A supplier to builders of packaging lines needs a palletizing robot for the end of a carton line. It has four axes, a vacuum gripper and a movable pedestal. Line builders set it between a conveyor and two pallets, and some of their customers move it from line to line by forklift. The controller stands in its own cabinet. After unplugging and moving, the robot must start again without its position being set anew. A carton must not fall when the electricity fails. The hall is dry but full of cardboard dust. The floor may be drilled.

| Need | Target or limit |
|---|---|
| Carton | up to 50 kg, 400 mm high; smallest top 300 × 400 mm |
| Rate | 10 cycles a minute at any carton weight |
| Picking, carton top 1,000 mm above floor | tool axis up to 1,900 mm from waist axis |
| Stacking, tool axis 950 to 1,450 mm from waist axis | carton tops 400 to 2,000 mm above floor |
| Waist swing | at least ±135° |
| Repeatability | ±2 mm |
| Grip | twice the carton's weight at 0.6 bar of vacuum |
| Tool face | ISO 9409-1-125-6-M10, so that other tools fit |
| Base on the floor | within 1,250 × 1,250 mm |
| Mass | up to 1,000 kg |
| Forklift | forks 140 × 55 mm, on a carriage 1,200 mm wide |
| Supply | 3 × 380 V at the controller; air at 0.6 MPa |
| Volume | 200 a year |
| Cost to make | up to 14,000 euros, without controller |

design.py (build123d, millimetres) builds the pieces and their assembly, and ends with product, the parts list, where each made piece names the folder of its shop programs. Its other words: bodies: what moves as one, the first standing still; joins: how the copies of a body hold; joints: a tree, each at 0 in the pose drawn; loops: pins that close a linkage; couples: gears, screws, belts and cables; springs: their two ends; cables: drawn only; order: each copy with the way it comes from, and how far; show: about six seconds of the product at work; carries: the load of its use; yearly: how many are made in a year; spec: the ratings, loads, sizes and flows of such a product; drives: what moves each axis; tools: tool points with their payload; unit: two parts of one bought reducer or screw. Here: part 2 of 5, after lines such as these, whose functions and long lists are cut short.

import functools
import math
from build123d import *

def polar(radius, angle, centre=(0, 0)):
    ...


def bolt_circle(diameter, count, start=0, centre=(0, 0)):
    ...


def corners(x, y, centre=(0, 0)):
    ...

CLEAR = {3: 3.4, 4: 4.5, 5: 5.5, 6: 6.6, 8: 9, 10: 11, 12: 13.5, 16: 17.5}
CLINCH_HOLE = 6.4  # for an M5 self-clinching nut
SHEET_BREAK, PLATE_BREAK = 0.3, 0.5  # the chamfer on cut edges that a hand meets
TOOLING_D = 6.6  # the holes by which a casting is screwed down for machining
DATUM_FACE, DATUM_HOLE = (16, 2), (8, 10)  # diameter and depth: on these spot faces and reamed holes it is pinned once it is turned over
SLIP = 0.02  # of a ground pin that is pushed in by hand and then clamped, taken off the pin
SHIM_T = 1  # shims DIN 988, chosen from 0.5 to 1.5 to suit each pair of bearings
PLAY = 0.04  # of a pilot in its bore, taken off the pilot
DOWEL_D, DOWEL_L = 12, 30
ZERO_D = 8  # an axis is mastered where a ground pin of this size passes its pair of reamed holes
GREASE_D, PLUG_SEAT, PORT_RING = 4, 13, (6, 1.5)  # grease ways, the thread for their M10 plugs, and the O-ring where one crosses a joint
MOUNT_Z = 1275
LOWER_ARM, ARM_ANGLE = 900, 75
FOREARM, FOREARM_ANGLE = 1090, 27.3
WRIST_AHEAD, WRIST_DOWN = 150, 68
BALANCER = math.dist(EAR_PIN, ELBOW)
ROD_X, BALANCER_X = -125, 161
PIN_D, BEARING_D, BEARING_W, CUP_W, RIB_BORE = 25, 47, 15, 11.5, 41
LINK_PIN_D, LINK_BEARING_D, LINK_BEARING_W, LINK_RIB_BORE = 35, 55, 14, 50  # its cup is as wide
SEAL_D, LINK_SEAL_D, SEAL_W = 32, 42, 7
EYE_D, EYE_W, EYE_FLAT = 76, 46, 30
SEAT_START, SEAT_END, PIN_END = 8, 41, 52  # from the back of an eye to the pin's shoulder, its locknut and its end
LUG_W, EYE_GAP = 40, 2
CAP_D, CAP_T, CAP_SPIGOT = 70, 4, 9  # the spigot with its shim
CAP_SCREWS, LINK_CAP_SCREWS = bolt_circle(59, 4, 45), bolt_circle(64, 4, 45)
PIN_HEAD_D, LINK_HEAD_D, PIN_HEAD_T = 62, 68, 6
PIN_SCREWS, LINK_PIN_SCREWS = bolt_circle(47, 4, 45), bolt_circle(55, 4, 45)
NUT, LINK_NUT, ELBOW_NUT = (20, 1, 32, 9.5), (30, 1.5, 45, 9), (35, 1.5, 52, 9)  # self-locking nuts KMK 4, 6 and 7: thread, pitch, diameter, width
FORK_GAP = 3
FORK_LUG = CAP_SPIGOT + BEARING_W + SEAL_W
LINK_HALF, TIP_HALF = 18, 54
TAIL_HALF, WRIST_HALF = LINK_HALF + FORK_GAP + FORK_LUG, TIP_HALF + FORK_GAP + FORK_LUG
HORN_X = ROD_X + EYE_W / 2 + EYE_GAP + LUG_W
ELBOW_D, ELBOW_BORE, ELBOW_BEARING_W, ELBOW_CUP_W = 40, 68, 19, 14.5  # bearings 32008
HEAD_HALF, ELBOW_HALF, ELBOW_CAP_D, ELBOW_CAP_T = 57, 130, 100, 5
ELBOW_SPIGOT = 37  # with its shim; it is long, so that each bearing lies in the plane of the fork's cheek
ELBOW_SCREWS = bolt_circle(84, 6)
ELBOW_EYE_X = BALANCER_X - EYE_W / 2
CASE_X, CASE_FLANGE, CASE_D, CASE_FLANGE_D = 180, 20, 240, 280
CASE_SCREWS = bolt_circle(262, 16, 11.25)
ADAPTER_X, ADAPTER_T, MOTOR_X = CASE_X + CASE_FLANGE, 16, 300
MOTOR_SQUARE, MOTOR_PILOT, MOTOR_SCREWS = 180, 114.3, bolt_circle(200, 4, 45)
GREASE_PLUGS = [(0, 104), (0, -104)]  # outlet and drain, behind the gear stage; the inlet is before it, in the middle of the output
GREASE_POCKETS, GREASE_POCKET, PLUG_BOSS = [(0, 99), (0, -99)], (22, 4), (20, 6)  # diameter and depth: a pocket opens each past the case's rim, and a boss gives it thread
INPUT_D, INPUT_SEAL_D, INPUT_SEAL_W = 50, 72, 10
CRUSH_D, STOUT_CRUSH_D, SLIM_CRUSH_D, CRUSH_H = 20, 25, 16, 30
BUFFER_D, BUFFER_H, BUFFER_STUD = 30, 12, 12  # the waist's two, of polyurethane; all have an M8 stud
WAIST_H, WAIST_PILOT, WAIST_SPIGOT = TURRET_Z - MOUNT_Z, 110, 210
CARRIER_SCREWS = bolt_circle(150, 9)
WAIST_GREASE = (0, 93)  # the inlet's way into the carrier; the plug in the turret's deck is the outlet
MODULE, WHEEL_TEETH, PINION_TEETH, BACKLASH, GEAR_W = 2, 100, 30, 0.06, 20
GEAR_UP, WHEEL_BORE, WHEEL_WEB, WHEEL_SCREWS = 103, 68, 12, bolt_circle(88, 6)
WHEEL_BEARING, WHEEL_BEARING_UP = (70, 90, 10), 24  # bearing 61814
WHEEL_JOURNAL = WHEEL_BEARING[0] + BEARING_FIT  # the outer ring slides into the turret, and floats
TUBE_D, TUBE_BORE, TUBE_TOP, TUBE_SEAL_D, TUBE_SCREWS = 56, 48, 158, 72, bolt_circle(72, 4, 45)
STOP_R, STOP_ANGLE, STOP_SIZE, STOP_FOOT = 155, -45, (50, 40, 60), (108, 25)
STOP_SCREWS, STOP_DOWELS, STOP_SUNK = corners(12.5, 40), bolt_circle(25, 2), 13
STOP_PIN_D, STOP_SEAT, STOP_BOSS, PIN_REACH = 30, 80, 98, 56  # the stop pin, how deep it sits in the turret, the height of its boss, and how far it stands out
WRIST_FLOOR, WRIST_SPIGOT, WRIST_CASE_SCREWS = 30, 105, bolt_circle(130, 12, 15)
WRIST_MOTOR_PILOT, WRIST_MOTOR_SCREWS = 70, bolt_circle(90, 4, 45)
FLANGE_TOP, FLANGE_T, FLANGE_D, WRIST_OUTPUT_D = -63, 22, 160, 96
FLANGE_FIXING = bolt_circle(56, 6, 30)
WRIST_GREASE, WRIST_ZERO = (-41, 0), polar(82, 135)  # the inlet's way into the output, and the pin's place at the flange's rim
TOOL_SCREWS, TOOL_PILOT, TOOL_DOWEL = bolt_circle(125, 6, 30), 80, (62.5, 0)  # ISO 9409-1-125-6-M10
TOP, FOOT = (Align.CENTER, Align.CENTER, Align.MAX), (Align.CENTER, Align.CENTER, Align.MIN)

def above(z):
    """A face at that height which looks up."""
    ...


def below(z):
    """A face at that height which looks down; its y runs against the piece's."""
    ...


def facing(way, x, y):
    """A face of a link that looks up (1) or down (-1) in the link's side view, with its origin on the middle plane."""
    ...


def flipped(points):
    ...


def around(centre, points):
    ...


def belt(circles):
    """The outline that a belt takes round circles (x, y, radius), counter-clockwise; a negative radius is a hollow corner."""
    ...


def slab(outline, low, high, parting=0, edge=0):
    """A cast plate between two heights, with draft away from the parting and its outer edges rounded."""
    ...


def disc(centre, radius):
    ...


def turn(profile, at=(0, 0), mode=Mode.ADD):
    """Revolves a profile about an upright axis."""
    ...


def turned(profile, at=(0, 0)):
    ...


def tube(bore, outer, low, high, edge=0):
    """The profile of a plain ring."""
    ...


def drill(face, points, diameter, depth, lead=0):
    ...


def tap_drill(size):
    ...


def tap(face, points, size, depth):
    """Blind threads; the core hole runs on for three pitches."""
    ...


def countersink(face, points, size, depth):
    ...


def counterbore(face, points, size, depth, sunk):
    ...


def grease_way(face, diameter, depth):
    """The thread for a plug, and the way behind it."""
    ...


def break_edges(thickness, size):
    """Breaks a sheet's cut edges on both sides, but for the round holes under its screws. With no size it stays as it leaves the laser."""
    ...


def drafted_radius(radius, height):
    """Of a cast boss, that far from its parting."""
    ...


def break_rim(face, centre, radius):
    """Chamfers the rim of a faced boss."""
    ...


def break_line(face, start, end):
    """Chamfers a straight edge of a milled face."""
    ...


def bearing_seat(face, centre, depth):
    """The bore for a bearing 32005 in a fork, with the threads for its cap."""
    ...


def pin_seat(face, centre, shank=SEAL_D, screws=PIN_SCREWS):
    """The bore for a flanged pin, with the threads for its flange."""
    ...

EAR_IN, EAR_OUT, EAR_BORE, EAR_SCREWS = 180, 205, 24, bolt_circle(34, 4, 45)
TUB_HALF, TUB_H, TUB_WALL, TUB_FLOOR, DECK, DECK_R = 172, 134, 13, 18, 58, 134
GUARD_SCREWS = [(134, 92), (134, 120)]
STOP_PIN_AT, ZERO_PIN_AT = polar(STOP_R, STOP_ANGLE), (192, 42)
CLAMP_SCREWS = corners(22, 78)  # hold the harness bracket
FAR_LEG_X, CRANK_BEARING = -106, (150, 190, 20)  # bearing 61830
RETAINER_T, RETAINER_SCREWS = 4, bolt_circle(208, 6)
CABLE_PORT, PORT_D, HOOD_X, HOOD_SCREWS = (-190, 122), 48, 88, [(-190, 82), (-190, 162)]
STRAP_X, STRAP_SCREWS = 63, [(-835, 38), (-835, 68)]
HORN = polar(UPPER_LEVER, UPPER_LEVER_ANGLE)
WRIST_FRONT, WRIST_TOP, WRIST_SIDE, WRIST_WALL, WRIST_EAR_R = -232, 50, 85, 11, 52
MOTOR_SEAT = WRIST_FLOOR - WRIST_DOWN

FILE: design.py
FRONT_PADS = [(y, z) for z in (-34, 30) for y in (-18, 18)]
WRIST_FACE = Plane((WRIST_FRONT - 3, 0, 0), x_dir=(0, 1, 0), z_dir=(-1, 0, 0))
WRIST_TOOLING = [(-208, -16), (-176, -16), (-64, -18)]
WRIST_DATUMS = [(-212, -53), (-212, 34)]  # in the far side; the first has the pin's hole
WRIST_DRAINS = [(-62, 50), (-62, -50)]  # in the floor, which is screwed down by them for milling
COVER_SCREWS, COUPLING = [(-210, 32), (-178, 32)], (-196, 0)
WRIST_BACK = Plane((-62, WRIST_FLOOR / 2 - WRIST_DOWN, 0), x_dir=(0, 0, -1), z_dir=(1, 0, 0))  # the end of the floor, inside the fork
CLIP_SCREW, GREASE_WAY = (18, 0), 56  # for the hose clip, and the grease's outlet from the reducer
SLEEVE_SCREW, ZERO_DEPTH = (-64, -42.5), 12  # holds the clip for the sleeve's end
WRIST_SWELL = [(COUPLING[0] - 17, -WRIST_DOWN, 2), (COUPLING[0] + 17, -WRIST_DOWN, 2), (COUPLING[0], 7 - WRIST_DOWN, 15)]  # the arched pad under the coupling
WRIST_BOSS_R = 40
WRIST_RIM = drafted_radius(WRIST_BOSS_R, WRIST_HALF)
FLOOR_END, FLOOR_HALF = WRIST_BACK.origin.X + WRIST_AHEAD, TIP_HALF  # the underside's milled edges, clockwise about the tool axis: near side, rear, far side
WRIST_EDGES = [((-24, WRIST_SIDE), (80, WRIST_SIDE)), ((FLOOR_END, FLOOR_HALF), (FLOOR_END, -FLOOR_HALF)), ((80, -WRIST_SIDE), (-74, -WRIST_SIDE))]


@functools.cache
def wrist_casting(stock=0):
    fork = TIP_HALF + FORK_GAP
    with BuildPart() as wrist:
        add(slab(belt([(WRIST_FRONT + 8, 3 - WRIST_DOWN, 8), (-70, 25 - WRIST_DOWN, 30), (0, 0, WRIST_EAR_R), (WRIST_FRONT + 8, WRIST_TOP - 8, 8)]), -WRIST_SIDE, WRIST_SIDE, edge=3))
        add(slab(disc((0, 0), WRIST_BOSS_R), -WRIST_HALF - stock, WRIST_HALF + stock))
        add(slab(belt(WRIST_SWELL), WRIST_SIDE - 4, WRIST_SIDE + 3))
        with BuildSketch(facing(1, 0, MOTOR_SEAT)):
            with Locations((WRIST_FRONT + WRIST_WALL + 70, 0)):
                RectangleRounded(140, 2 * (WRIST_SIDE - WRIST_WALL), 10)
        extrude(amount=120, mode=Mode.SUBTRACT)
        with Locations((-95, MOTOR_SEAT, 0)):
            Box(200, 150, 2 * fork, align=(Align.MIN, Align.MIN, Align.CENTER), mode=Mode.SUBTRACT)
        with Locations((WRIST_BACK.origin.X, -100, 0)):
            Box(200, 150, 2 * fork, align=(Align.MIN, Align.MIN, Align.CENTER), mode=Mode.SUBTRACT)
        cheeks = [f for f in faces().filter_by(Plane.XY) if abs(abs(f.center().Z) - fork) < 0.01]
        chamfer([e for f in cheeks for e in f.edges() if e.center().Y > MOTOR_SEAT + 1 or e.center().X > -WRIST_EAR_R], PLATE_BREAK)
        add(slab(belt([(*HORN, 24), (-320, 60, -92), (WRIST_FRONT + 8, 30, 6), (-125, 40, 6)]), 1 - WRIST_SIDE, HORN_X - 3, edge=3))
        add(slab(belt([(-238, 150, 7), (-205, 85, 7), (-172, 76, 7)]), HORN_X - 13, HORN_X, parting=HORN_X), mode=Mode.SUBTRACT)
        add(slab(disc(HORN, EYE_D / 2), HORN_X - LUG_W + 1, HORN_X + stock, edge=1))
        with BuildSketch(Plane.YZ.offset(WRIST_FRONT + 3)):
            with BuildLine():
                Polyline((WRIST_TOP - 5, 50), (WRIST_TOP - 5, -74), (120, -74), (120, -64))
                RadiusArc((120, -64), (WRIST_TOP - 5, 50), -170)
            make_face()
        extrude(amount=WRIST_WALL - 4)
        with BuildSketch(Plane.YZ.offset(WRIST_FRONT + 4)):
            with Locations(*[(0, z) for y, z in FRONT_PADS[::2]]):
                SlotCenterToCenter(36, 18)
        extrude(amount=-7, taper=25)
        if stock:
            extrude(facing(1, -WRIST_AHEAD, MOTOR_SEAT) * belt([(x, y, 10) for x, y in corners(32, 32)]), stock)
        else:
            split(bisect_by=facing(1, 0, -WRIST_DOWN), keep=Keep.TOP)
    return wrist.part


def make_wrist_housing():
    under, seat = facing(-1, -WRIST_AHEAD, -WRIST_DOWN), facing(1, -WRIST_AHEAD, MOTOR_SEAT)
    with BuildPart() as wrist:
        add(wrist_casting())
        bearing_seat(above(WRIST_HALF), (0, 0), FORK_LUG + 1)
        bearing_seat(below(-WRIST_HALF), (0, 0), FORK_LUG + 1)
        pin_seat(above(HORN_X), HORN)
        drill(under, [(0, 0)], WRIST_SPIGOT, 7, lead=0.5)
        drill(under, [(0, 0)], WRIST_MOTOR_PILOT, WRIST_FLOOR + 1)
        tap(under, WRIST_CASE_SCREWS, 6, 13)
        tap(seat, WRIST_MOTOR_SCREWS, 6, 14)
        tap(WRIST_BACK, [CLIP_SCREW], 5, 12)
        grease_way(WRIST_BACK, tap_drill(10), GREASE_WAY)
        drill(under, [WRIST_ZERO[::-1]], ZERO_D, ZERO_DEPTH)
        drill(under, WRIST_DRAINS, TOOLING_D, WRIST_FLOOR + 1)
        tap(above(WRIST_SIDE), [SLEEVE_SCREW], 5, 12)
        drill(above(WRIST_SIDE), COVER_SCREWS, 5, WRIST_WALL + 1)
        drill(above(WRIST_SIDE), WRIST_TOOLING, TOOLING_D, 2 * WRIST_SIDE)
        drill(below(-WRIST_SIDE), flipped(WRIST_DATUMS), *DATUM_FACE)
        drill(below(DATUM_FACE[1] - WRIST_SIDE), flipped(WRIST_DATUMS[:1]), *DATUM_HOLE)
        drill(above(WRIST_SIDE), [COUPLING], 12, WRIST_WALL + 1)
        drill(WRIST_FACE, flipped(FRONT_PADS), 6, WRIST_WALL + 4)
        for face in (above(WRIST_HALF), below(-WRIST_HALF)):
            break_rim(face, (0, 0), WRIST_RIM)
        break_rim(above(HORN_X), HORN, EYE_D / 2)
        for ends in WRIST_EDGES:
            break_line(under, *ends)
    return wrist.part


# ---- Motor adapter: on the shoulder axis, at its place along x
ADAPTER_LAND = 242  # the flange is faced outside this diameter


@functools.cache
def motor_adapter_casting(stock=0):
    with BuildPart() as adapter:
        add(slab(disc((0, 0), CASE_FLANGE_D / 2), ADAPTER_X - stock, ADAPTER_X + ADAPTER_T + stock, ADAPTER_X - 3))
        if stock:
            drill(above(ADAPTER_X + ADAPTER_T + stock), [(0, 0)], ADAPTER_LAND, stock, lead=1)
        add(slab(belt([(x, y, 26) for x, y in corners(MOTOR_SQUARE / 2 - 24, MOTOR_SQUARE / 2 - 24)]), ADAPTER_X + 10, MOTOR_X + stock))
        add(slab(belt([(*p, PLUG_BOSS[0] / 2) for p in GREASE_PLUGS]), ADAPTER_X + 10, ADAPTER_X + ADAPTER_T + PLUG_BOSS[1], edge=2))
        add(slab(disc((0, 0), 54), ADAPTER_X + 26, MOTOR_X + 4, MOTOR_X + 4), mode=Mode.SUBTRACT)
        add(slab(disc((0, 0), 27), ADAPTER_X - 4, ADAPTER_X + 27, ADAPTER_X + 27), mode=Mode.SUBTRACT)
    return adapter.part


def make_motor_adapter():
    front, back = above(MOTOR_X), below(ADAPTER_X)
    with BuildPart() as adapter:
        add(motor_adapter_casting())
        drill(front, [(0, 0)], MOTOR_PILOT, 6, lead=0.5)
        tap(front, MOTOR_SCREWS, 12, 26)
        drill(back, [(0, 0)], CASE_D, 8, lead=1)
        drill(back, [(0, 0)], INPUT_SEAL_D, 18)
        drill(back, [(0, 0)], INPUT_D + 10, 27)
        drill(back, CASE_SCREWS, CLEAR[10], ADAPTER_T + 1)
        drill(back, GREASE_PLUGS, 10, ADAPTER_T + PLUG_BOSS[1])
        drill(back.offset(-8), GREASE_POCKETS, *GREASE_POCKET)
    return adapter.part


# ======== Pedestal ========

PAD_T, PLATE_T = 15, 25
PLATE_TOP = PAD_T + PLATE_T
CABINET_HALF, CABINET_FRONT, CABINET_BACK, CABINET_TOP, SHEET = 345, -295, 365, 980, 2
STOUT = 4  # the sheet of guards and brackets that may be leant on
MIDDLE_Y = (CABINET_FRONT + CABINET_BACK) / 2
PLATE_HALF, PLATE_CORNER = (435, 495), (78, 165)
POCKET_AT = corners(285, 410, (0, MIDDLE_Y))  # the inner edge of each pocket plate
POCKET_SIZE, POCKET_WALL, POCKET_CORNER, POCKET_PLATE = (180, 90, 150), 6, 10, (268, 12)
POCKET_SCREWS = corners(20, 52, (36, 0))
ANCHORS, ANCHOR_D = corners(400, 140, (0, MIDDLE_Y)), 26
ANGLE_SIZE, ANGLE_LENGTH, ANGLE_HOLES = (30, 3), 520, [(18, -200), (18, 200)]
ANGLE_SCREWS = [(side * (CABINET_HALF - SHEET - x), MIDDLE_Y + y) for side in (1, -1) for x, y in ANGLE_HOLES]
COLUMN, COLUMN_WALL, COLUMN_CORNER, COLUMN_FLANGE_T, MOUNT_T = 350, 8, 16, 24, 15
COLUMN_H = MOUNT_Z - MOUNT_T - COLUMN_FLANGE_T - PLATE_TOP
HARNESS_Z, CLAMP_HOLE, PANEL_HOLE = 625, 56, 120  # the harness is clamped where it enters the column, and again on the turret
HAND_HOLE, HAND_HOLE_Z = 90, 780  # behind the front panel: each line is hooked here on its way from the waist to the hood
MOUNT_SCREWS = corners(150, 150) + corners(55, 150) + corners(150, 55)
MOUNT_DOWELS = corners(102, 150)[::2]
GUSSET = (105, 400, 12)
DOOR, DOOR_Z, DOOR_SCREWS = (492, 798), 500, corners(234, 372)
PULLS, PULL_BODY, PULL_SCREWS = [(-168, 112), (168, 112)], (94, 32), [(-30, 22), (30, -22)]
HATCH, HATCH_AT, HATCH_SCREWS = 170, (-77, 249), corners(76, 76)
REAR_SCREWS = [(CABINET_BACK - 17, 62 + 284 * k) for k in range(4)]
HOOD_AT, HOOD_W, HOOD_DEPTH, HOOD_BASE, HOOD_FACE, HOOD_LIP = (235, HARNESS_Z), 176, 85, 120, 80, 26
HOOD_FIXING = corners(68, HOOD_BASE + 16)
SOCKETS, SOCKET_FLANGE, SOCKET_BODY, SOCKET_SCREWS = [(0, 22), (0, -48)], (140, 43), (111, 34), corners(65, 16)  # heavy-duty size 24B: cut-out 112 x 35, holes 130 x 32
AIR_INLET = (-60, 61)
BOARD, BOARD_SCREWS = (100, 44), corners(45, 17)  # inside the hood's lower slope
HOLDER_AT, HOLDER_PEGS = (-26, 10), [(2.75, 6), (49.23, -6)]  # the holder of the AA cell
BOARD_OUTLETS, OUTLET_H = [(15 * k - 24, -15) for k in range(4)], 8  # one for each encoder

# Folded pieces: the middle line of the sheet, its thickness, and its two edges along Z
CABINET_FOLD = ([(1 - CABINET_HALF, CABINET_BACK), (1 - CABINET_HALF, CABINET_FRONT + 1), (CABINET_HALF - 1, CABINET_FRONT + 1), (CABINET_HALF - 1, CABINET_BACK)], SHEET, PLATE_TOP, CABINET_TOP - SHEET)
REAR_HALF = CABINET_HALF - SHEET - 1.2
REAR_FOLD = ([(REAR_HALF, CABINET_BACK - 32), (REAR_HALF, CABINET_BACK - 1), (-REAR_HALF, CABINET_BACK - 1), (-REAR_HALF, CABINET_BACK - 32)], SHEET, PLATE_TOP + 2, CABINET_TOP - SHEET - 2)
HOOD_FOLD = ([(HOOD_BASE + HOOD_LIP, 1), (HOOD_BASE, 1), (HOOD_FACE, HOOD_DEPTH - 1), (-HOOD_FACE, HOOD_DEPTH - 1), (-HOOD_BASE, 1), (-HOOD_BASE - HOOD_LIP, 1)], SHEET, -HOOD_W / 2, HOOD_W / 2)
GUARD_FOLD = ([(124, -TUB_HALF - STOUT / 2), (303, -TUB_HALF - STOUT / 2), (303, TUB_HALF + STOUT / 2), (124, TUB_HALF + STOUT / 2)], STOUT, 76, 152)
COVER_FOLD = ([(-WRIST_SIDE - STOUT / 2, -28), (-WRIST_SIDE - STOUT / 2, 82), (-30, 132), (52, 132)], STOUT, WRIST_FRONT + 4, -162)
CABLE_HOOD_FOLD = ([(-52, 1), (-26, 1), (-26, 25), (26, 25), (26, 1), (52, 1)], SHEET, -20, 26)
STRAP_FOLD = ([(42, 2), (-18, 2), (-38, 14), (-80, 14)], STOUT, -13, 13)
SENSOR_FOLD = ([(32, 2), (2, 2), (2, 108)], STOUT, -17, 17)
CLAMP_UP = 44
CLAMP_FOLD = ([(-92, 2), (-52, 2), (-52, CLAMP_UP - 2), (52, CLAMP_UP - 2), (52, 2), (92, 2)], STOUT, -38, 38)

FRONT = Plane((0, CABINET_FRONT, DOOR_Z), x_dir=(1, 0, 0), z_dir=(0, -1, 0))
RIGHT = Plane((CABINET_HALF, 0, 0), x_dir=(0, 1, 0), z_dir=(1, 0, 0))
LEFT = Plane((-CABINET_HALF, 0, 0), x_dir=(0, 1, 0), z_dir=(-1, 0, 0))
BACK = Plane((HOOD_AT[0], CABINET_BACK, HOOD_AT[1]), x_dir=(-1, 0, 0), z_dir=(0, 1, 0))
HARNESS_FACE = Plane((0, COLUMN / 2, HARNESS_Z - PLATE_TOP), x_dir=(1, 0, 0), z_dir=(0, 1, 0))
HOOD_FOOT = Plane((0, 0, 0), x_dir=(0, 0, 1), z_dir=(0, 1, 0))
HOOD_SLOPES = [Plane((way * (HOOD_BASE + HOOD_FACE) / 2, HOOD_DEPTH / 2, 0), x_dir=(0, 0, 1), z_dir=(way * (HOOD_DEPTH - SHEET), HOOD_BASE - HOOD_FACE, 0)).offset(SHEET / 2) for way in (1, -1)]  # upper, lower
HAND_FACE = Plane((0, -COLUMN / 2, HAND_HOLE_Z - PLATE_TOP), x_dir=(1, 0, 0), z_dir=(0, -1, 0))


def fold(path, thickness, low, high):
    """Sheet folded along a path, with an inside radius of one thickness."""
    headings = [math.degrees(math.atan2(b[1] - a[1], b[0] - a[0])) for a, b in zip(path, path[1:])]
    right, left = ([(*polar(thickness / 2, headings[0] + side, path[0]), 0)] for side in (-90, 90))
    for corner, before, after in zip(path[1:], headings, headings[1:]):
        bend = (after - before + 180) % 360 - 180
        centre = polar(1.5 * thickness / math.cos(math.radians(bend / 2)), before + bend / 2 + math.copysign(90, bend), corner)
        right.append((*centre, 2 * thickness if bend > 0 else -thickness))
        left.append((*centre, -thickness if bend > 0 else 2 * thickness))
    ends = [(*polar(thickness / 2, headings[-1] + side, path[-1]), 0) for side in (-90, 90)]
    extrude(Pos(0, 0, low) * belt(right + ends + left[::-1]), high - low, dir=(0, 0, 1))


def window(face, points, size, radius, depth=SHEET):
    with BuildSketch(face) as opening:
        with Locations(*points):
            RectangleRounded(*size, radius)
    extrude(opening.sketch, -depth, mode=Mode.SUBTRACT)


def pocket_screws(at):
    return [(at[0] + math.copysign(x, at[0]), at[1] + y) for x, y in POCKET_SCREWS]


def floor_outline():
    (x, y), (dx, dy) = PLATE_HALF, PLATE_CORNER
    half = [(x - dx, -y), (x, dy - y), (x, y - dy), (x - dx, y)]
    return belt([(a - math.copysign(12, a), MIDDLE_Y + b - math.copysign(12, b), 12) for a, b in half + [(-a, -b) for a, b in half]])


def make_floor_plate(edge=PLATE_BREAK):
    with BuildPart() as plate:
        extrude(floor_outline(), PLATE_T)
        break_edges(PLATE_T, edge)
        drill(above(PLATE_T), ANCHORS, ANCHOR_D, PLATE_T, lead=edge)
        drill(above(PLATE_T), [p for at in POCKET_AT for p in pocket_screws(at)], CLEAR[12], PLATE_T)
        drill(above(PLATE_T), ANGLE_SCREWS, 8, PLATE_T)
    return plate.part


def make_foot_pad():
    with BuildPart() as pad:
        with BuildSketch():
            with Locations((10, 0)):
                RectangleRounded(134, 150, 10)
        extrude(amount=PAD_T)
        drill(above(PAD_T), POCKET_SCREWS, 12, PAD_T)
    return pad.part


def make_anchor_pad():
    with BuildPart() as pad:
        with BuildSketch():
            RectangleRounded(60, 80, 6)
        extrude(amount=PAD_T)
        drill(above(PAD_T), [(0, 0)], ANCHOR_D, PAD_T)
    return pad.part


def make_pocket_plate():
    length, thickness = POCKET_PLATE
    with BuildPart() as plate:
        with BuildSketch():
            RectangleRounded(length, POCKET_SIZE[2], 6, align=(Align.MIN, Align.CENTER))
        extrude(amount=thickness)
        drill(above(thickness), POCKET_SCREWS, CLEAR[12], thickness)
    return plate.part


def box_tube(width, height, wall, corner, length):
    with BuildSketch() as section:
        RectangleRounded(width, height, corner)
        RectangleRounded(width - 2 * wall, height - 2 * wall, corner - wall, mode=Mode.SUBTRACT)
    extrude(section.sketch, length)


def make_pocket_tube():
    with BuildPart() as pocket:
        box_tube(*POCKET_SIZE[:2], POCKET_WALL, POCKET_CORNER, POCKET_SIZE[2])
    return pocket.part


def gusset(foot, height, thickness, land):
    with BuildPart() as plate:
        with BuildSketch():
            Polygon((land, 0), (foot, 0), (foot, land), (land, height), (0, height), (0, land), align=None)
        extrude(amount=thickness)
    return plate.part


def make_pocket_gusset():
    return gusset(82, 78, 10, 10)


def make_column_gusset():
    return gusset(*GUSSET, 14)


def make_column():
    with BuildPart() as column:
        box_tube(COLUMN, COLUMN, COLUMN_WALL, COLUMN_CORNER, COLUMN_H)
        drill(HARNESS_FACE, [(0, 0)], CLAMP_HOLE, COLUMN_WALL, lead=1)
        drill(HAND_FACE, [(0, 0)], HAND_HOLE, COLUMN_WALL, lead=1)
    return column.part


def make_column_flange():
    with BuildPart() as flange:
        with BuildSketch():
            RectangleRounded(COLUMN, COLUMN, COLUMN_CORNER)
            Circle(110, mode=Mode.SUBTRACT)
        extrude(amount=COLUMN_FLANGE_T)
        drill(above(COLUMN_FLANGE_T), MOUNT_SCREWS + BLOCK_SCREWS, 12, COLUMN_FLANGE_T)
        drill(above(COLUMN_FLANGE_T), MOUNT_DOWELS, DOWEL_D, COLUMN_FLANGE_T)
    return flange.part

def make_cabinet(edge=SHEET_BREAK):
    with BuildPart() as cabinet:
        fold(*CABINET_FOLD)
        window(FRONT, [(0, 0)], (DOOR[0] + 7, DOOR[1] + 7), 3)
        window(RIGHT, [HATCH_AT], (HATCH - 40, HATCH - 40), 10)
        drill(RIGHT, around(HATCH_AT, HATCH_SCREWS), CLINCH_HOLE, SHEET)
        drill(RIGHT, REAR_SCREWS, CLEAR[6], SHEET)
        drill(LEFT, flipped(REAR_SCREWS), CLEAR[6], SHEET)
        break_edges(SHEET, edge)
    return cabinet.part


def make_cabinet_top(edge=SHEET_BREAK):
    with BuildPart() as top:
        with BuildSketch():
            with Locations((0, MIDDLE_Y)):
                RectangleRounded(2 * CABINET_HALF, CABINET_BACK - CABINET_FRONT, 2 * SHEET)
            with Locations((0, 22)):
                RectangleRounded(COLUMN + 8, COLUMN + 52, 8, mode=Mode.SUBTRACT)
        extrude(amount=SHEET)
        break_edges(SHEET, edge)
    return top.part


def make_panel_frame():
    with BuildPart() as frame:
        with BuildSketch():
            RectangleRounded(DOOR[0] + 56, DOOR[1] + 56, 6)
            RectangleRounded(DOOR[0] - 48, DOOR[1] - 84, 12, mode=Mode.SUBTRACT)
        extrude(amount=SHEET)
        drill(above(SHEET), DOOR_SCREWS, CLINCH_HOLE, SHEET)
    return frame.part


def make_front_panel(edge=SHEET_BREAK):
    with BuildPart() as panel:
        with BuildSketch():
            RectangleRounded(*DOOR, 3)
        extrude(amount=SHEET)
        break_edges(SHEET, edge)
        window(above(SHEET), PULLS, (PULL_BODY[0] + 1, PULL_BODY[1] + 1), 5)
        drill(above(SHEET), DOOR_SCREWS, CLEAR[6], SHEET)
        drill(above(SHEET), [p for at in PULLS for p in around(at, PULL_SCREWS)], CLEAR[4], SHEET)
    return panel.part


def make_hatch():
    with BuildPart() as hatch:
        with BuildSketch():
            RectangleRounded(HATCH, HATCH, 5)
        extrude(amount=SHEET)
        drill(above(SHEET), HATCH_SCREWS, CLEAR[6], SHEET)
    return hatch.part


def make_rear_panel(edge=SHEET_BREAK):
    with BuildPart() as panel:
        fold(*REAR_FOLD)
        break_edges(SHEET, edge)
        drill(BACK, [(0, 0)], PANEL_HOLE, SHEET)
        drill(BACK, HOOD_FIXING, CLINCH_HOLE, SHEET)
        drill(RIGHT, REAR_SCREWS, CLINCH_HOLE, 2 * CABINET_HALF)
    return panel.part


def make_floor_angle():
    leg, wall = ANGLE_SIZE
    with BuildPart() as angle:
        with BuildSketch(Plane.XZ):
            Polygon((0, 0), (leg, 0), (leg, wall), (wall, wall), (wall, leg), (0, leg), align=None)
        extrude(amount=ANGLE_LENGTH / 2, both=True)
        drill(above(wall), ANGLE_HOLES, CLEAR[8], wall)
    return angle.part


def make_connector_hood(edge=SHEET_BREAK):
    face = HOOD_FOOT.offset(HOOD_DEPTH)
    with BuildPart() as hood:
        fold(*HOOD_FOLD)
        break_edges(SHEET, edge)
        window(face, SOCKETS, (SOCKET_BODY[0] + 1, SOCKET_BODY[1] + 1), 3)
        drill(face, [p for at in SOCKETS for p in around(at, SOCKET_SCREWS)], CLEAR[4], SHEET)
        drill(face, [AIR_INLET], 16.5, SHEET)
        drill(HOOD_SLOPES[1], BOARD_SCREWS, 4.2, SHEET)
        drill(HOOD_FOOT.offset(SHEET), HOOD_FIXING, CLEAR[6], SHEET)
    return hood.part


def make_hood_cheek():
    with BuildPart() as cheek:
        with BuildSketch():
            Polygon((-HOOD_BASE, 1), (HOOD_BASE, 1), (HOOD_FACE, HOOD_DEPTH - 1), (-HOOD_FACE, HOOD_DEPTH - 1), align=None)
            fillet(vertices(), 3)
        extrude(amount=SHEET)
    return cheek.part


def make_battery_board():
    with BuildPart() as board:
        with BuildSketch():
            Rectangle(*BOARD)
        extrude(amount=1.6)
        drill(above(1.6), BOARD_SCREWS, 3.2, 1.6)
        drill(above(1.6), around(HOLDER_AT, HOLDER_PEGS), 2.64, 1.6)
    return board.part


# ======== Waist ========

BLOCK_SCREWS, BLOCK_DOWELS = ([polar(y, STOP_ANGLE + 90, polar(STOP_R + x, STOP_ANGLE)) for x, y in points] for points in (STOP_SCREWS, STOP_DOWELS))
BUFFER_UP, STOP_DOWEL_DEPTH = 45, DOWEL_L - MOUNT_T + 2
PLATE_EDGE, PLATE_WAY = Plane((0, COLUMN / 2, -MOUNT_T / 2), x_dir=(1, 0, 0), z_dir=(0, 1, 0)), COLUMN / 2 - WAIST_GREASE[1] + GREASE_D  # the grease inlet
ZERO_BLOCK, ZERO_SCREWS = (32, 28, 45), [(10, 0), (-10, 0)]  # on the plate's rear edge, under the zero pin
ZERO_BLOCK_FACE, ZERO_BLOCK_HOLE = Plane((0, ZERO_BLOCK[1], MOUNT_T / 2), x_dir=(1, 0, 0), z_dir=(0, 1, 0)), (0, ZERO_PIN_AT[0] - COLUMN / 2)
RELIEF_D, RELIEF_W = 13, 3  # at the shoulders of M16 studs
STOP_PIN = [(0, -PIN_REACH), ((STOP_PIN_D - PLAY) / 2, -PIN_REACH, 1), ((STOP_PIN_D - PLAY) / 2, STOP_SEAT, 1), (0, STOP_SEAT)]
ZERO_PIN = [(0, -PIN_REACH), (12, -PIN_REACH, 1), (12, 0, 0.5), (RELIEF_D / 2, 0), (RELIEF_D / 2, RELIEF_W), (8, RELIEF_W), (8, 22, 1.5), (0, 22)]
TOMMY_HOLE = Plane((0, -12, -14), z_dir=(0, -1, 0))
CABLE_TUBE = [(TUBE_BORE / 2, -12, 1.5), (42, -12, 0.5), (42, -6), (TUBE_D / 2, -6), (TUBE_D / 2, TUBE_TOP, 1), (TUBE_BORE / 2, TUBE_TOP, 1.5)]
WHEEL_TIP, WHEEL_HUB, WHEEL_RECESS = MODULE * (WHEEL_TEETH + 2) / 2, WHEEL_BEARING_UP + WHEEL_BEARING[2], 7
WHEEL_CENTRE = [(37, GEAR_W), (37, WHEEL_BEARING_UP), (WHEEL_JOURNAL / 2, WHEEL_BEARING_UP), (WHEEL_JOURNAL / 2, WHEEL_HUB, 0.5), (30, WHEEL_HUB, 0.5), (30, WHEEL_RECESS), (WHEEL_BORE / 2, WHEEL_RECESS), (WHEEL_BORE / 2, 0, 0.5)]
WHEEL_HOLES = bolt_circle(150, 6, 30)  # let the grease through
WHEEL_BLANK = [(WHEEL_TIP, 0), (WHEEL_TIP, GEAR_W), *WHEEL_CENTRE]
PINION_BORE, PINION_KEY, PINION_W, PINION_HUB = 22, (8, 14.3), GEAR_W + 2, (44, 36)  # keyway DIN 6885, 8 H9 on the servo's key of 8 h9: a close fit, as the drive reverses
PINION_BLANK = [(PINION_BORE / 2, 0, 0.5), (MODULE * (PINION_TEETH + 2) / 2, 0), (MODULE * (PINION_TEETH + 2) / 2, PINION_W), (PINION_HUB[0] / 2, PINION_W), (PINION_HUB[0] / 2, PINION_HUB[1], 0.5), (PINION_BORE / 2, PINION_HUB[1])]
SET_SCREW = Plane((PINION_HUB[0] / 2, 0, 29), z_dir=(1, 0, 0))


def mount_outline():
    with BuildSketch() as outline:
        RectangleRounded(COLUMN, COLUMN, COLUMN_CORNER)
    return outline.face()


def make_mounting_plate():
    with BuildPart() as plate:
        extrude(mount_outline(), -MOUNT_T)
        chamfer(edges().group_by(Axis.Z)[-1], PLATE_BREAK)
        drill(above(0), [(0, 0)], WAIST_PILOT, MOUNT_T, lead=0.5)
        drill(above(0), MOUNT_SCREWS + CARRIER_SCREWS + BLOCK_SCREWS, CLEAR[12], MOUNT_T)
        drill(above(0), MOUNT_DOWELS + BLOCK_DOWELS, DOWEL_D, MOUNT_T)
        grease_way(PLATE_EDGE, tap_drill(10), PLATE_WAY)
        drill(above(0), [WAIST_GREASE], GREASE_D, MOUNT_T / 2)
        tap(PLATE_EDGE, around((ZERO_PIN_AT[1], 0), ZERO_SCREWS), 5, 14)
    return plate.part


def make_stop_block():
    with BuildPart() as block:
        Box(*STOP_SIZE, align=FOOT)
        Box(STOP_SIZE[0], *STOP_FOOT, align=FOOT)
        counterbore(above(STOP_FOOT[1]), STOP_SCREWS, 12, STOP_FOOT[1], STOP_SUNK)
        drill(below(0), STOP_DOWELS, DOWEL_D, STOP_DOWEL_DEPTH)
        drill(Plane.XZ.offset(STOP_SIZE[1] / 2), [(0, BUFFER_UP)], 8, STOP_SIZE[1])
    return block.part


def make_zero_block():
    with BuildPart() as block:
        Box(*ZERO_BLOCK, align=(Align.CENTER, Align.MIN, Align.MIN))
        drill(above(ZERO_BLOCK[2]), [ZERO_BLOCK_HOLE], ZERO_D, ZERO_BLOCK[2])
        drill(ZERO_BLOCK_FACE, ZERO_SCREWS, CLEAR[5], ZERO_BLOCK[1])
    return block.part


def make_stop_pin():
    with BuildPart() as pin:
        turn(STOP_PIN)
        tap(above(STOP_SEAT), [(0, 0)], 10, 21)
    return pin.part


def make_zero_pin():
    with BuildPart() as pin:
        turn(ZERO_PIN)
        drill(TOMMY_HOLE, [(0, 0)], 6, 24)
        drill(below(-PIN_REACH), [(0, 0)], ZERO_D, ZERO_DEPTH)
    return pin.part


def make_harness_bracket():
    with BuildPart() as bracket:
        fold(*CLAMP_FOLD)
        drill(facing(1, 0, CLAMP_UP), [(0, 0)], CLAMP_HOLE, STOUT)
        drill(facing(1, 0, STOUT), [(across, along) for along, across in CLAMP_SCREWS], CLEAR[6], STOUT)
    return bracket.part


def make_cable_tube():
    with BuildPart() as guard:
        turn(CABLE_TUBE)
        drill(above(-6), TUBE_SCREWS, CLEAR[5], 6)
    return guard.part


def gear_outline(teeth):
    """Involute teeth of 20 degrees; a tooth stands on the x axis."""
    pitch = MODULE * teeth / 2
    base, root, tip = pitch * math.cos(math.radians(20)), pitch - 1.25 * MODULE, pitch + MODULE
    roll = lambda r: math.degrees(math.tan(math.acos(base / r)) - math.acos(base / r))
    half = lambda r: 90 / teeth - math.degrees(BACKLASH / 2 / pitch) - roll(r) + roll(pitch)
    radii, foot, edges = (root + 0.7, pitch, tip), half(root + 0.7) + math.degrees(0.45 / root), []
    for middle in (k * 360 / teeth for k in range(teeth)):
        rising, falling = ([polar(r, middle + way * half(r)) for r in radii][::-way] for way in (-1, 1))
        corners_between = [falling[2], polar(root, middle + foot), polar(root, middle + 360 / teeth - foot), polar(radii[0], middle + 360 / teeth - half(radii[0]))]
        edges += [Edge.make_three_point_arc(*rising), Edge.make_line(rising[2], falling[0]), Edge.make_three_point_arc(*falling)]
        edges += [Edge.make_line(a, b) for a, b in zip(corners_between, corners_between[1:])]
    return Face(Wire(edges))


def make_waist_wheel():
    with BuildPart() as wheel:
        extrude(gear_outline(WHEEL_TEETH), GEAR_W, dir=(0, 0, 1))
        drill(above(GEAR_W), [(0, 0)], 2 * WHEEL_CENTRE[0][0], GEAR_W)
        turn([(WHEEL_CENTRE[0][0], 0), *WHEEL_CENTRE])
        counterbore(above(GEAR_W), WHEEL_SCREWS, 6, GEAR_W, GEAR_W - WHEEL_WEB)
        drill(above(GEAR_W), WHEEL_HOLES, 8, GEAR_W)
    return wheel.part


def keyway(width, reach, low, high, mode=Mode.SUBTRACT):
    with Locations((0, 0, low)):
        Box(reach, width, high - low, align=(Align.MIN, Align.CENTER, Align.MIN), mode=mode)


def make_waist_pinion():
    with BuildPart() as pinion:
        extrude(gear_outline(PINION_TEETH), PINION_W, dir=(0, 0, 1))
        turn([(0, PINION_W), *PINION_BLANK[3:5], (0, PINION_HUB[1])])
        drill(below(0), [(0, 0)], PINION_BORE, PINION_HUB[1], lead=0.5)
        keyway(*PINION_KEY, 0, PINION_HUB[1])
        drill(SET_SCREW, [(0, 0)], 6, 10)
    return pinion.part


def make_motor_guard(edge=SHEET_BREAK):
    with BuildPart() as guard:
        fold(*GUARD_FOLD)
        break_edges(STOUT, edge)
        drill(Plane.XZ.offset(TUB_HALF + STOUT), GUARD_SCREWS, CLEAR[6], 2 * (TUB_HALF + STOUT))
    return guard.part


# ======== Pivots, rods and balancer ========

PIN_FACE = -EYE_GAP - LUG_W
SHOULDER_FILLET = 0.4  # at the shoulder of an overhung pin, inside the bearing's own corner of 0.6
EYE_SPIGOT, CAP_ROOF = 3, PIN_END - EYE_W + 1  # of an eye's cap
END_D, END_T, END_THREAD = 30, 6, 18  # the head of a fork's pin and the washer at its other end; each end has an M8, for the screw or a puller


def journal(start, land=SEAL_D, seat=PIN_D, nut=NUT):
    """The end of a pin that carries an eye: seal land, bearing seat and thread."""
    thread_start = start + SEAT_END - 2 * nut[1]
    return [(land / 2, start + SEAT_START, 0.5), (seat / 2, start + SEAT_START), (seat / 2, thread_start, 0.5), (nut[0] / 2, thread_start), (nut[0] / 2, start + PIN_END, 1), (0, start + PIN_END)]


def flanged_pin(head, land, seat, nut):
    return [(0, PIN_FACE - PIN_HEAD_T), (head / 2, PIN_FACE - PIN_HEAD_T, 1), (head / 2, PIN_FACE), (land / 2, PIN_FACE), *journal(0, land, seat, nut)]


def fork_pin(half):
    """It slides in; its screw then clamps cones, spacers and link between head and washer."""
    cones, shank = half - CAP_SPIGOT, (PIN_D - SLIP) / 2
    return [(0, 1 - cones), (shank, 1 - cones, 1), (shank, cones), (END_D / 2, cones), (END_D / 2, cones + END_T, 1), (0, cones + END_T)]


def eye_cap(outer, bore, crown, room):
    """Its crown covers the locknut."""
    return [(room / 2, -EYE_SPIGOT), ((bore - PLAY) / 2, -EYE_SPIGOT, 0.5), ((bore - PLAY) / 2, 0), (outer / 2, 0), (outer / 2, CAP_T, 0.5), (crown / 2, CAP_T), (crown / 2, CAP_ROOF + 3, 1), (0, CAP_ROOF + 3), (0, CAP_ROOF), (room / 2, CAP_ROOF)]


ROD_PIN, CRANK_PIN_PROFILE = flanged_pin(PIN_HEAD_D, SEAL_D, PIN_D, NUT), flanged_pin(LINK_HEAD_D, LINK_SEAL_D, LINK_PIN_D, LINK_NUT)
TAIL_PIN_PROFILE, WRIST_PIN_PROFILE = fork_pin(TAIL_HALF), fork_pin(WRIST_HALF)
PIN_WASHER = tube(CLEAR[8], END_D, 0, END_T, 0.5)
# The elbow's shaft slides in as far as its collar, and a nut on the far side clamps cones
ELBOW_SEAT, COLLAR_D, COLLAR_T = ELBOW_HALF - ELBOW_SPIGOT, 46, 8
ELBOW_THREAD = (2 * ELBOW_NUT[1] - ELBOW_SEAT, -ELBOW_SEAT - ELBOW_NUT[3] - 2)
ELBOW_SHAFT = [*[(r, -z, *cut) for r, z, *cut in journal(ELBOW_EYE_X)[::-1]], (SEAL_D / 2, ELBOW_THREAD[1]), (ELBOW_NUT[0] / 2, ELBOW_THREAD[1], 1), (ELBOW_NUT[0] / 2, ELBOW_THREAD[0]), ((ELBOW_D - SLIP) / 2, ELBOW_THREAD[0], 1),
               ((ELBOW_D - SLIP) / 2, ELBOW_SEAT), (COLLAR_D / 2, ELBOW_SEAT), (COLLAR_D / 2, ELBOW_SEAT + COLLAR_T, 1), (SEAL_D / 2, ELBOW_SEAT + COLLAR_T), *journal(ELBOW_EYE_X)]
PIVOT_CAP = [(20, SHIM_T - CAP_SPIGOT), ((BEARING_D - PLAY) / 2, SHIM_T - CAP_SPIGOT, 0.5), ((BEARING_D - PLAY) / 2, 0), (CAP_D / 2, 0), (CAP_D / 2, CAP_T, 0.5), (0, CAP_T), (0, 0), (20, 0)]
EYE_CAP, LINK_CAP = eye_cap(CAP_D, BEARING_D, 46, 38), eye_cap(EYE_D - 1, LINK_BEARING_D, 53, 47)
FORK_SPACER = tube(PIN_D + 0.1, SEAL_D, 0, FORK_GAP + SEAL_W, 0.4)
ELBOW_SPACER = tube(ELBOW_D + 0.1, 50, HEAD_HALF, ELBOW_SEAT - ELBOW_BEARING_W, 0.5)
ELBOW_CAP = [(30, SHIM_T - ELBOW_SPIGOT), ((ELBOW_BORE - PLAY) / 2, SHIM_T - ELBOW_SPIGOT, 0.5), ((ELBOW_BORE - PLAY) / 2, 0), (ELBOW_CAP_D / 2, 0), (ELBOW_CAP_D / 2, ELBOW_CAP_T, 1), (BEARING_D / 2, ELBOW_CAP_T, 0.5), (BEARING_D / 2, -3), (30, -3)]
RIB_TOP, RIB_FOOT = SEAT_END - BEARING_W, SEAT_START + BEARING_W
ROD_EYE = [(BEARING_D / 2, 0, 0.5), (EYE_D / 2, 0, 1), (EYE_D / 2, EYE_W, 1), (BEARING_D / 2, EYE_W, 0.5), (BEARING_D / 2, RIB_TOP), (RIB_BORE / 2, RIB_TOP), (RIB_BORE / 2, RIB_FOOT), (BEARING_D / 2, RIB_FOOT)]
UPPER_TUBE, LOWER_TUBE = (40, 3, FOREARM - 2 * EYE_FLAT), (34, 3, LOWER_ARM - 2 * EYE_FLAT)  # diameter, wall, length
STUD_RELIEF_D = 6.2  # at the shoulder of an M8 stud
CRUSH_BUFFER, STOUT_CRUSH_BUFFER, SLIM_CRUSH_BUFFER = ([(0, -BUFFER_STUD), (4, -BUFFER_STUD, 1), (4, -RELIEF_W), (STUD_RELIEF_D / 2, -RELIEF_W), (STUD_RELIEF_D / 2, 0), (d / 2, 0, 0.5), (d / 2, CRUSH_H, 0.5), (0, CRUSH_H)]
                                                       for d in (CRUSH_D, STOUT_CRUSH_D, SLIM_CRUSH_D))
VENT = (0, 60)  # lets the air out in welding

# The balancer, measured along its axis from the elbow
BARREL_D, BARREL_BORE, BARREL_TOP, BARREL_END = 102, 94, -80, -612
GLAND_TOP, GLAND_T, GLAND_SCREWS = -584, 20, [Plane((*polar(BARREL_D / 2, a), -594), z_dir=(*polar(1, a), 0)) for a in (45, 135, 225, 315)]
GLAND_THREAD = 19
PISTON_FACE, PISTON_T, PLUNGER_D, ROD_END = -118, 16, 20, 64
# The spring gives 4.8 N/mm: 550 to 1,600 N, and 205 to 605 MPa, over the whole range. It is of chrome-silicon wire, shot-peened and preset
SPRING_WIRE, SPRING_D, SPRING_COILS, SPRING_FREE = 8.5, 88, 22, 590
SPRING_SPIGOT, LINER_BORE, LINER_D = SPRING_D - 2 * SPRING_WIRE - 2, 90, 93  # a plastic liner guides spring and piston
BALANCER_HEAD = [(0, -EYE_FLAT), (0, BARREL_TOP - 8), (BARREL_BORE / 2 - 0.3, BARREL_TOP - 8, 1), (BARREL_BORE / 2 - 0.3, BARREL_TOP), (BARREL_D / 2, BARREL_TOP), (BARREL_D / 2, BARREL_TOP + 6), (20, -50), (20, -EYE_FLAT)]
GLAND = [(13, GLAND_TOP - GLAND_T, 0.5), (BARREL_BORE / 2 - 0.3, GLAND_TOP - GLAND_T, 1), (BARREL_BORE / 2 - 0.3, GLAND_TOP, 1), (SPRING_SPIGOT / 2, GLAND_TOP), (SPRING_SPIGOT / 2, GLAND_TOP + 8, 1), (13, GLAND_TOP + 8, 0.5)]
PISTON = [(8, PISTON_FACE - 6, 1), (SPRING_SPIGOT / 2, PISTON_FACE - 6, 1), (SPRING_SPIGOT / 2, PISTON_FACE), (LINER_BORE / 2 - 0.4, PISTON_FACE, 1), (LINER_BORE / 2 - 0.4, PISTON_FACE + PISTON_T, 1), (8, PISTON_FACE + PISTON_T, 1)]
PLUNGER_FOOT = ROD_END - BALANCER
PLUNGER_HEAD, PLUNGER_TOP = PISTON_FACE - 6, PISTON_FACE + PISTON_T - 1
LINER_ENDS = (GLAND_TOP, BARREL_TOP - 8.5)
PLUNGER = [(0, PLUNGER_FOOT - 24), (8, PLUNGER_FOOT - 24, 1.5), (8, PLUNGER_FOOT - RELIEF_W), (RELIEF_D / 2, PLUNGER_FOOT - RELIEF_W), (RELIEF_D / 2, PLUNGER_FOOT), (PLUNGER_D / 2, PLUNGER_FOOT, 0.5),
           (PLUNGER_D / 2, PLUNGER_HEAD, 0.5), (RELIEF_D / 2, PLUNGER_HEAD), (RELIEF_D / 2, PLUNGER_HEAD + RELIEF_W), (8, PLUNGER_HEAD + RELIEF_W), (8, PLUNGER_TOP, 1.5), (0, PLUNGER_TOP)]
BALL_HALF, EAR_STUD = 10.5, 22
SPANNER_HOLES = bolt_circle(44, 2)  # in the piston; they pass the air too
EAR_PIN_PROFILE = [(0, BALANCER_X - BALL_HALF - EAR_STUD), (8, BALANCER_X - BALL_HALF - EAR_STUD, 1.5), (8, BALANCER_X + BALL_HALF), ((EAR_BORE - PLAY) / 2, BALANCER_X + BALL_HALF, 1.5), ((EAR_BORE - PLAY) / 2, EAR_OUT), (24, EAR_OUT), (24, EAR_OUT + 5, 0.5), (0, EAR_OUT + 5)]


def round_shoulders(seat, heights):
    """Fillets the corners where a seat of that diameter meets its shoulder."""
    circles = edges().filter_by(GeomType.CIRCLE)
    fillet([e for e in circles if abs(2 * e.radius - seat) < 0.01 and round(e.arc_center.Z, 3) in heights], SHOULDER_FILLET)


def overhung_pin(profile, seat, screws):
    with BuildPart() as pin:
        turn(profile)
        round_shoulders(seat, [SEAT_START])
        countersink(below(PIN_FACE - PIN_HEAD_T), screws, 5, PIN_HEAD_T)
    return pin.part


def make_rod_pin():
    return overhung_pin(ROD_PIN, PIN_D, PIN_SCREWS)


def make_crank_pin():
    return overhung_pin(CRANK_PIN_PROFILE, LINK_PIN_D, LINK_PIN_SCREWS)


def make_elbow_shaft():
    with BuildPart() as shaft:
        turn(ELBOW_SHAFT)
        round_shoulders(PIN_D, [way * (ELBOW_EYE_X + SEAT_START) for way in (1, -1)])
    return shaft.part


def headed_pin(profile):
    with BuildPart() as pin:
        turn(profile)
        for face in (below(profile[0][1]), above(profile[-1][1])):
            tap(face, [(0, 0)], 8, END_THREAD)
    return pin.part


def make_tail_pin():
    return headed_pin(TAIL_PIN_PROFILE)


def make_wrist_pin():
    return headed_pin(WRIST_PIN_PROFILE)


def make_pin_washer():
    with BuildPart() as washer:
        turn(PIN_WASHER)
        countersink(above(END_T), [(0, 0)], 8, END_T)
    return washer.part


def make_crush_buffer():
    return turned(CRUSH_BUFFER)


def make_stout_crush_buffer():
    return turned(STOUT_CRUSH_BUFFER)


def make_slim_crush_buffer():
    return turned(SLIM_CRUSH_BUFFER)


def make_fork_spacer():
    return turned(FORK_SPACER)


def make_elbow_spacer():
    return turned(ELBOW_SPACER)


def screwed_cap(profile, screws):
    with BuildPart() as cap:
        turn(profile)
        countersink(above(CAP_T), screws, 4, CAP_T)
    return cap.part


def make_pivot_cap():
    return screwed_cap(PIVOT_CAP, CAP_SCREWS)


def make_eye_cap():
    return screwed_cap(EYE_CAP, CAP_SCREWS)


def make_link_cap():
    return screwed_cap(LINK_CAP, LINK_CAP_SCREWS)


def make_elbow_cap():
    with BuildPart() as cap:
        turn(ELBOW_CAP)
        countersink(above(ELBOW_CAP_T), ELBOW_SCREWS, 5, ELBOW_CAP_T)
    return cap.part


def make_bearing_retainer():
    with BuildPart() as ring:
        turn(tube(CRANK_BEARING[1] - 8, 228, 0, RETAINER_T))
        countersink(above(RETAINER_T), RETAINER_SCREWS, 5, RETAINER_T)
    return ring.part


def make_rod_eye():
    with BuildPart() as eye:
        turn(ROD_EYE)
        split(bisect_by=Plane.YZ.offset(-EYE_FLAT))
        tap(above(EYE_W), CAP_SCREWS, 4, 10)
    return eye.part


def rod_tube(diameter, wall, length):
    with BuildPart() as rod:
        turn(tube(diameter - 2 * wall, diameter, 0, length))
        drill(Plane.XZ.offset(diameter / 2), [VENT], 3, 2 * wall)
    return rod.part


def make_upper_rod():
    return rod_tube(*UPPER_TUBE)


def make_lower_rod():
    return rod_tube(*LOWER_TUBE)


def make_balancer_tube():
    with BuildPart() as barrel:
        turn(tube(BARREL_BORE, BARREL_D, BARREL_END, BARREL_TOP))
        for face in GLAND_SCREWS:
            countersink(face, [(0, 0)], 5, 6)
    return barrel.part


def make_balancer_liner():
    return turned(tube(LINER_BORE, LINER_D, *LINER_ENDS))


def make_balancer_head():
    return turned(BALANCER_HEAD)


def make_balancer_gland():
    with BuildPart() as gland:
        turn(GLAND)
        for face in GLAND_SCREWS:
            tap(face, [(0, 0)], 5, GLAND_THREAD)
    return gland.part


def make_balancer_piston():
    with BuildPart() as piston:
        turn(PISTON)
        drill(above(PISTON_FACE + PISTON_T), SPANNER_HOLES, 8, PISTON_T + 6)
    return piston.part


def make_balancer_rod():
    return turned(PLUNGER)


def make_balancer_spring():
    return turned(tube(SPRING_D - 2 * SPRING_WIRE, SPRING_D, 0, PISTON_FACE - GLAND_TOP))


def make_balancer_pin():
    with BuildPart() as pin:
        turn(EAR_PIN_PROFILE)
        countersink(above(EAR_OUT + 5), EAR_SCREWS, 4, 5)
    return pin.part


# ======== Covers and clips of the arm ========

COVER_FACE = Plane((-WRIST_SIDE - STOUT, 0, 0), x_dir=(0, 0, 1), z_dir=(-1, 0, 0))
COVER_TOP, COVER_HOLES = facing(1, 0, COVER_FOLD[0][-1][1] + STOUT / 2), [(-8, 205), (22, 205)]
CLIP_FACE, STOUT_FACE = facing(1, 0, SHEET), facing(1, 0, STOUT)
HOOD_HOLES, STRAP_HOLES = ([(y - centre, 0) for x, y in screws] for screws, centre in ((HOOD_SCREWS, CABLE_PORT[1]), (STRAP_SCREWS, STRAP_SCREWS[0][1])))
TIE_AT, TIE_BRIDGE, TIE_W, SLEEVE_D = -58, 16, 8, 38  # the sleeve's place on its strap, and the bridge that its tie passes under


def make_wrist_cover():
    with BuildPart() as cover:
        fold(*COVER_FOLD)
        drill(COVER_FACE, COVER_SCREWS, CLEAR[5], STOUT)
        drill(COVER_FACE, [COUPLING], CLEAR[12], STOUT)
        drill(COVER_FACE, [(COUPLING[0], 58)], 16, STOUT)
        drill(COVER_TOP, COVER_HOLES, 8, STOUT)
    return cover.part


def make_cable_hood():
    with BuildPart() as hood:
        fold(*CABLE_HOOD_FOLD)
        drill(CLIP_FACE, HOOD_HOLES, CLEAR[5], SHEET)
    return hood.part


def make_sleeve_strap():
    with BuildPart() as strap:
        fold(*STRAP_FOLD)
        drill(STOUT_FACE, STRAP_HOLES, CLEAR[5], STOUT)
        window(STOUT_FACE.offset(12), [(TIE_AT + way * (TIE_BRIDGE + 5) / 2, 0) for way in (1, -1)], (5, TIE_W + 2), 1, STOUT)
    return strap.part


# ======== Tool flange and gripper, measured up from the underside of the wrist ========

TOOL_FACE = FLANGE_TOP - FLANGE_T
POST_FLANGE_T, POST_D, POST_WALL, POST_END, POST_SLOT, POST_SLOT_Z = 12, 89, 4, -270, (84, 24), -181
FOOT_SIZE, FOOT_T, FOOT_SCREWS = (130, 220), 10, corners(48, 95)
DRIVER_HOLE = 11  # under each screw of the flange
EJECTOR_TOP, EJECTOR = POST_END - FOOT_T, (130, 230, 34)
GRIPPER_TOP, GRIPPER, GRIPPER_T, MANIFOLD_T = EJECTOR_TOP - EJECTOR[2], (285, 400), 15, 20
GASKET_T = 1.5  # closed-cell EPDM, squeezed by a third, to the thickness of the spacers round the screws
MANIFOLD_TOP = GRIPPER_TOP - GRIPPER_T - SHIM_T
CUP_X, CUP_Y = [48 * (k - 2.5) for k in range(6)], [44 * (k - 4) for k in range(9)]
CUPS = [(x, y) for x in CUP_X for y in CUP_Y]
G18, G18_PITCH, G18_DRILL = 9.728, 0.907, 8.8  # ISO 228 G1/8
CHANNEL_W, CHANNEL_DEPTH, SUCTION_D = 14, 9, 20
GRIPPER_SCREWS = corners(96, 165) + corners(96, 66) + [(0, 165), (0, -165)]
SWITCH_AT, VALVE_AT, VALVE_SCREWS = (CUP_X[0], 110), (-96, 0), [(0, 14), (0, -14)]
SENSOR_AT, SENSOR_SCREWS = (67, 22), [(21, 8), (21, -8)]
CUP_FITTING, CUP_H = 8, 44
NIPPLE_D, BARB_D, BARB_UP = 8, 11, 6  # the cup's neck snaps in behind the barb of its fitting

CUP_LIP = MANIFOLD_TOP - MANIFOLD_T - CUP_FITTING - CUP_H
TOOL_FLANGE = [(0, TOOL_FACE + 6), (TOOL_PILOT / 2, TOOL_FACE + 6), (TOOL_PILOT / 2, TOOL_FACE, 0.5), (FLANGE_D / 2, TOOL_FACE, 1), (FLANGE_D / 2, FLANGE_TOP, 1), (WRIST_OUTPUT_D / 2, FLANGE_TOP, 0.5), (WRIST_OUTPUT_D / 2, FLANGE_TOP - 2), (0, FLANGE_TOP - 2)]
FLANGE_RIM, FLANGE_WAY = Plane((-FLANGE_D / 2, 0, FLANGE_TOP - 10), z_dir=(-1, 0, 0)), (5, FLANGE_D / 2 + WRIST_GREASE[0] + GREASE_D)  # the grease inlet: bore and depth
POST_FLANGE = [(30, TOOL_FACE - POST_FLANGE_T, 0.5), (78, TOOL_FACE - POST_FLANGE_T, 1), (78, TOOL_FACE, 0.5), ((TOOL_PILOT - PLAY) / 2, TOOL_FACE), ((TOOL_PILOT - PLAY) / 2, TOOL_FACE + 4, 0.5), (30, TOOL_FACE + 4, 0.5)]


def make_tool_flange():
    with BuildPart() as flange:
        turn(TOOL_FLANGE)
        counterbore(below(TOOL_FACE + 6), FLANGE_FIXING, 8, FLANGE_T, 7)
        drill(below(TOOL_FACE), TOOL_SCREWS, 10, FLANGE_T)
        drill(below(TOOL_FACE), [TOOL_DOWEL], 10, FLANGE_T)
        drill(above(FLANGE_TOP), [WRIST_ZERO], ZERO_D, FLANGE_T)
        grease_way(FLANGE_RIM, *FLANGE_WAY)
        drill(above(FLANGE_TOP), [WRIST_GREASE], GREASE_D, FLANGE_TOP - FLANGE_RIM.origin.Z)
    return flange.part


def make_post_flange():
    with BuildPart() as flange:
        turn(POST_FLANGE)
        countersink(below(TOOL_FACE - POST_FLANGE_T), TOOL_SCREWS, 10, POST_FLANGE_T)
        drill(below(TOOL_FACE - POST_FLANGE_T), [TOOL_DOWEL], 10.2, POST_FLANGE_T)
    return flange.part


def make_post_tube():
    with BuildPart() as post:
        turn(tube(POST_D - 2 * POST_WALL, POST_D, POST_END, TOOL_FACE - POST_FLANGE_T))
        for face in (Plane.XZ, Plane.YZ):
            with BuildSketch(face):
                with Locations((0, POST_SLOT_Z)):
                    SlotOverall(*POST_SLOT, rotation=90)
            extrude(amount=POST_D, both=True, mode=Mode.SUBTRACT)
    return post.part


def make_post_gusset():
    return gusset(26, 96, 6, 6)


def make_post_foot():
    with BuildPart() as foot:
        with BuildSketch():
            RectangleRounded(*FOOT_SIZE, 8)
            Circle(30, mode=Mode.SUBTRACT)
        extrude(amount=FOOT_T)
        drill(above(FOOT_T), TOOL_SCREWS, DRIVER_HOLE, FOOT_T)
        drill(above(FOOT_T), FOOT_SCREWS, CLEAR[8], FOOT_T)
    return foot.part


def gripper_outline():
    with BuildSketch() as outline:
        RectangleRounded(*GRIPPER, 6)
    return outline.face()


def make_gripper_plate():
    with BuildPart() as plate:
        extrude(gripper_outline(), -GRIPPER_T)
        chamfer(edges().group_by(Axis.Z)[-1], PLATE_BREAK)
        drill(above(0), [(0, 0)], SUCTION_D, GRIPPER_T)
        drill(above(0), FOOT_SCREWS, 8, GRIPPER_T)
        drill(above(0), [SWITCH_AT], G18, GRIPPER_T)
        countersink(above(0), GRIPPER_SCREWS, 6, GRIPPER_T)
        drill(above(0), around(VALVE_AT, VALVE_SCREWS), 4, GRIPPER_T)
        drill(above(0), around(SENSOR_AT, SENSOR_SCREWS), 5, GRIPPER_T)
    return plate.part


def make_gasket():
    with BuildPart() as gasket:
        extrude(gripper_outline(), -GASKET_T)
        drill(above(0), [(0, 0)], SUCTION_D + 2, GASKET_T)
        drill(above(0), [SWITCH_AT], 8, GASKET_T)
        drill(above(0), GRIPPER_SCREWS, 13, GASKET_T)
    return gasket.part


def make_manifold():
    with BuildPart() as manifold:
        extrude(gripper_outline(), -MANIFOLD_T)
        chamfer(edges().filter_by(Plane.XY), PLATE_BREAK)
        with BuildSketch():
            with Locations(*[(x, 0) for x in CUP_X]):
                SlotCenterToCenter(2 * CUP_Y[-1], CHANNEL_W, rotation=90)
            SlotCenterToCenter(2 * CUP_X[-1], CHANNEL_W)
        extrude(amount=-CHANNEL_DEPTH, mode=Mode.SUBTRACT)
        drill(above(0), CUPS, G18, MANIFOLD_T)
        drill(above(0), GRIPPER_SCREWS, 6, MANIFOLD_T)
    return manifold.part


def make_sensor_bracket():
    with BuildPart() as bracket:
        fold(*SENSOR_FOLD)
        drill(STOUT_FACE, SENSOR_SCREWS, CLEAR[5], STOUT)
        with BuildSketch(Plane.YZ):
            with Locations((58, 0)):
                SlotOverall(84, 12.5)
        extrude(amount=STOUT, mode=Mode.SUBTRACT)
    return bracket.part


# ======== Bought parts, by their outsides ========


def hex_socket(top, size, depth):
    with BuildSketch(above(top)) as socket:
        RegularPolygon(size / 2, 6, major_radius=False)
    extrude(socket.sketch, -depth, mode=Mode.SUBTRACT)
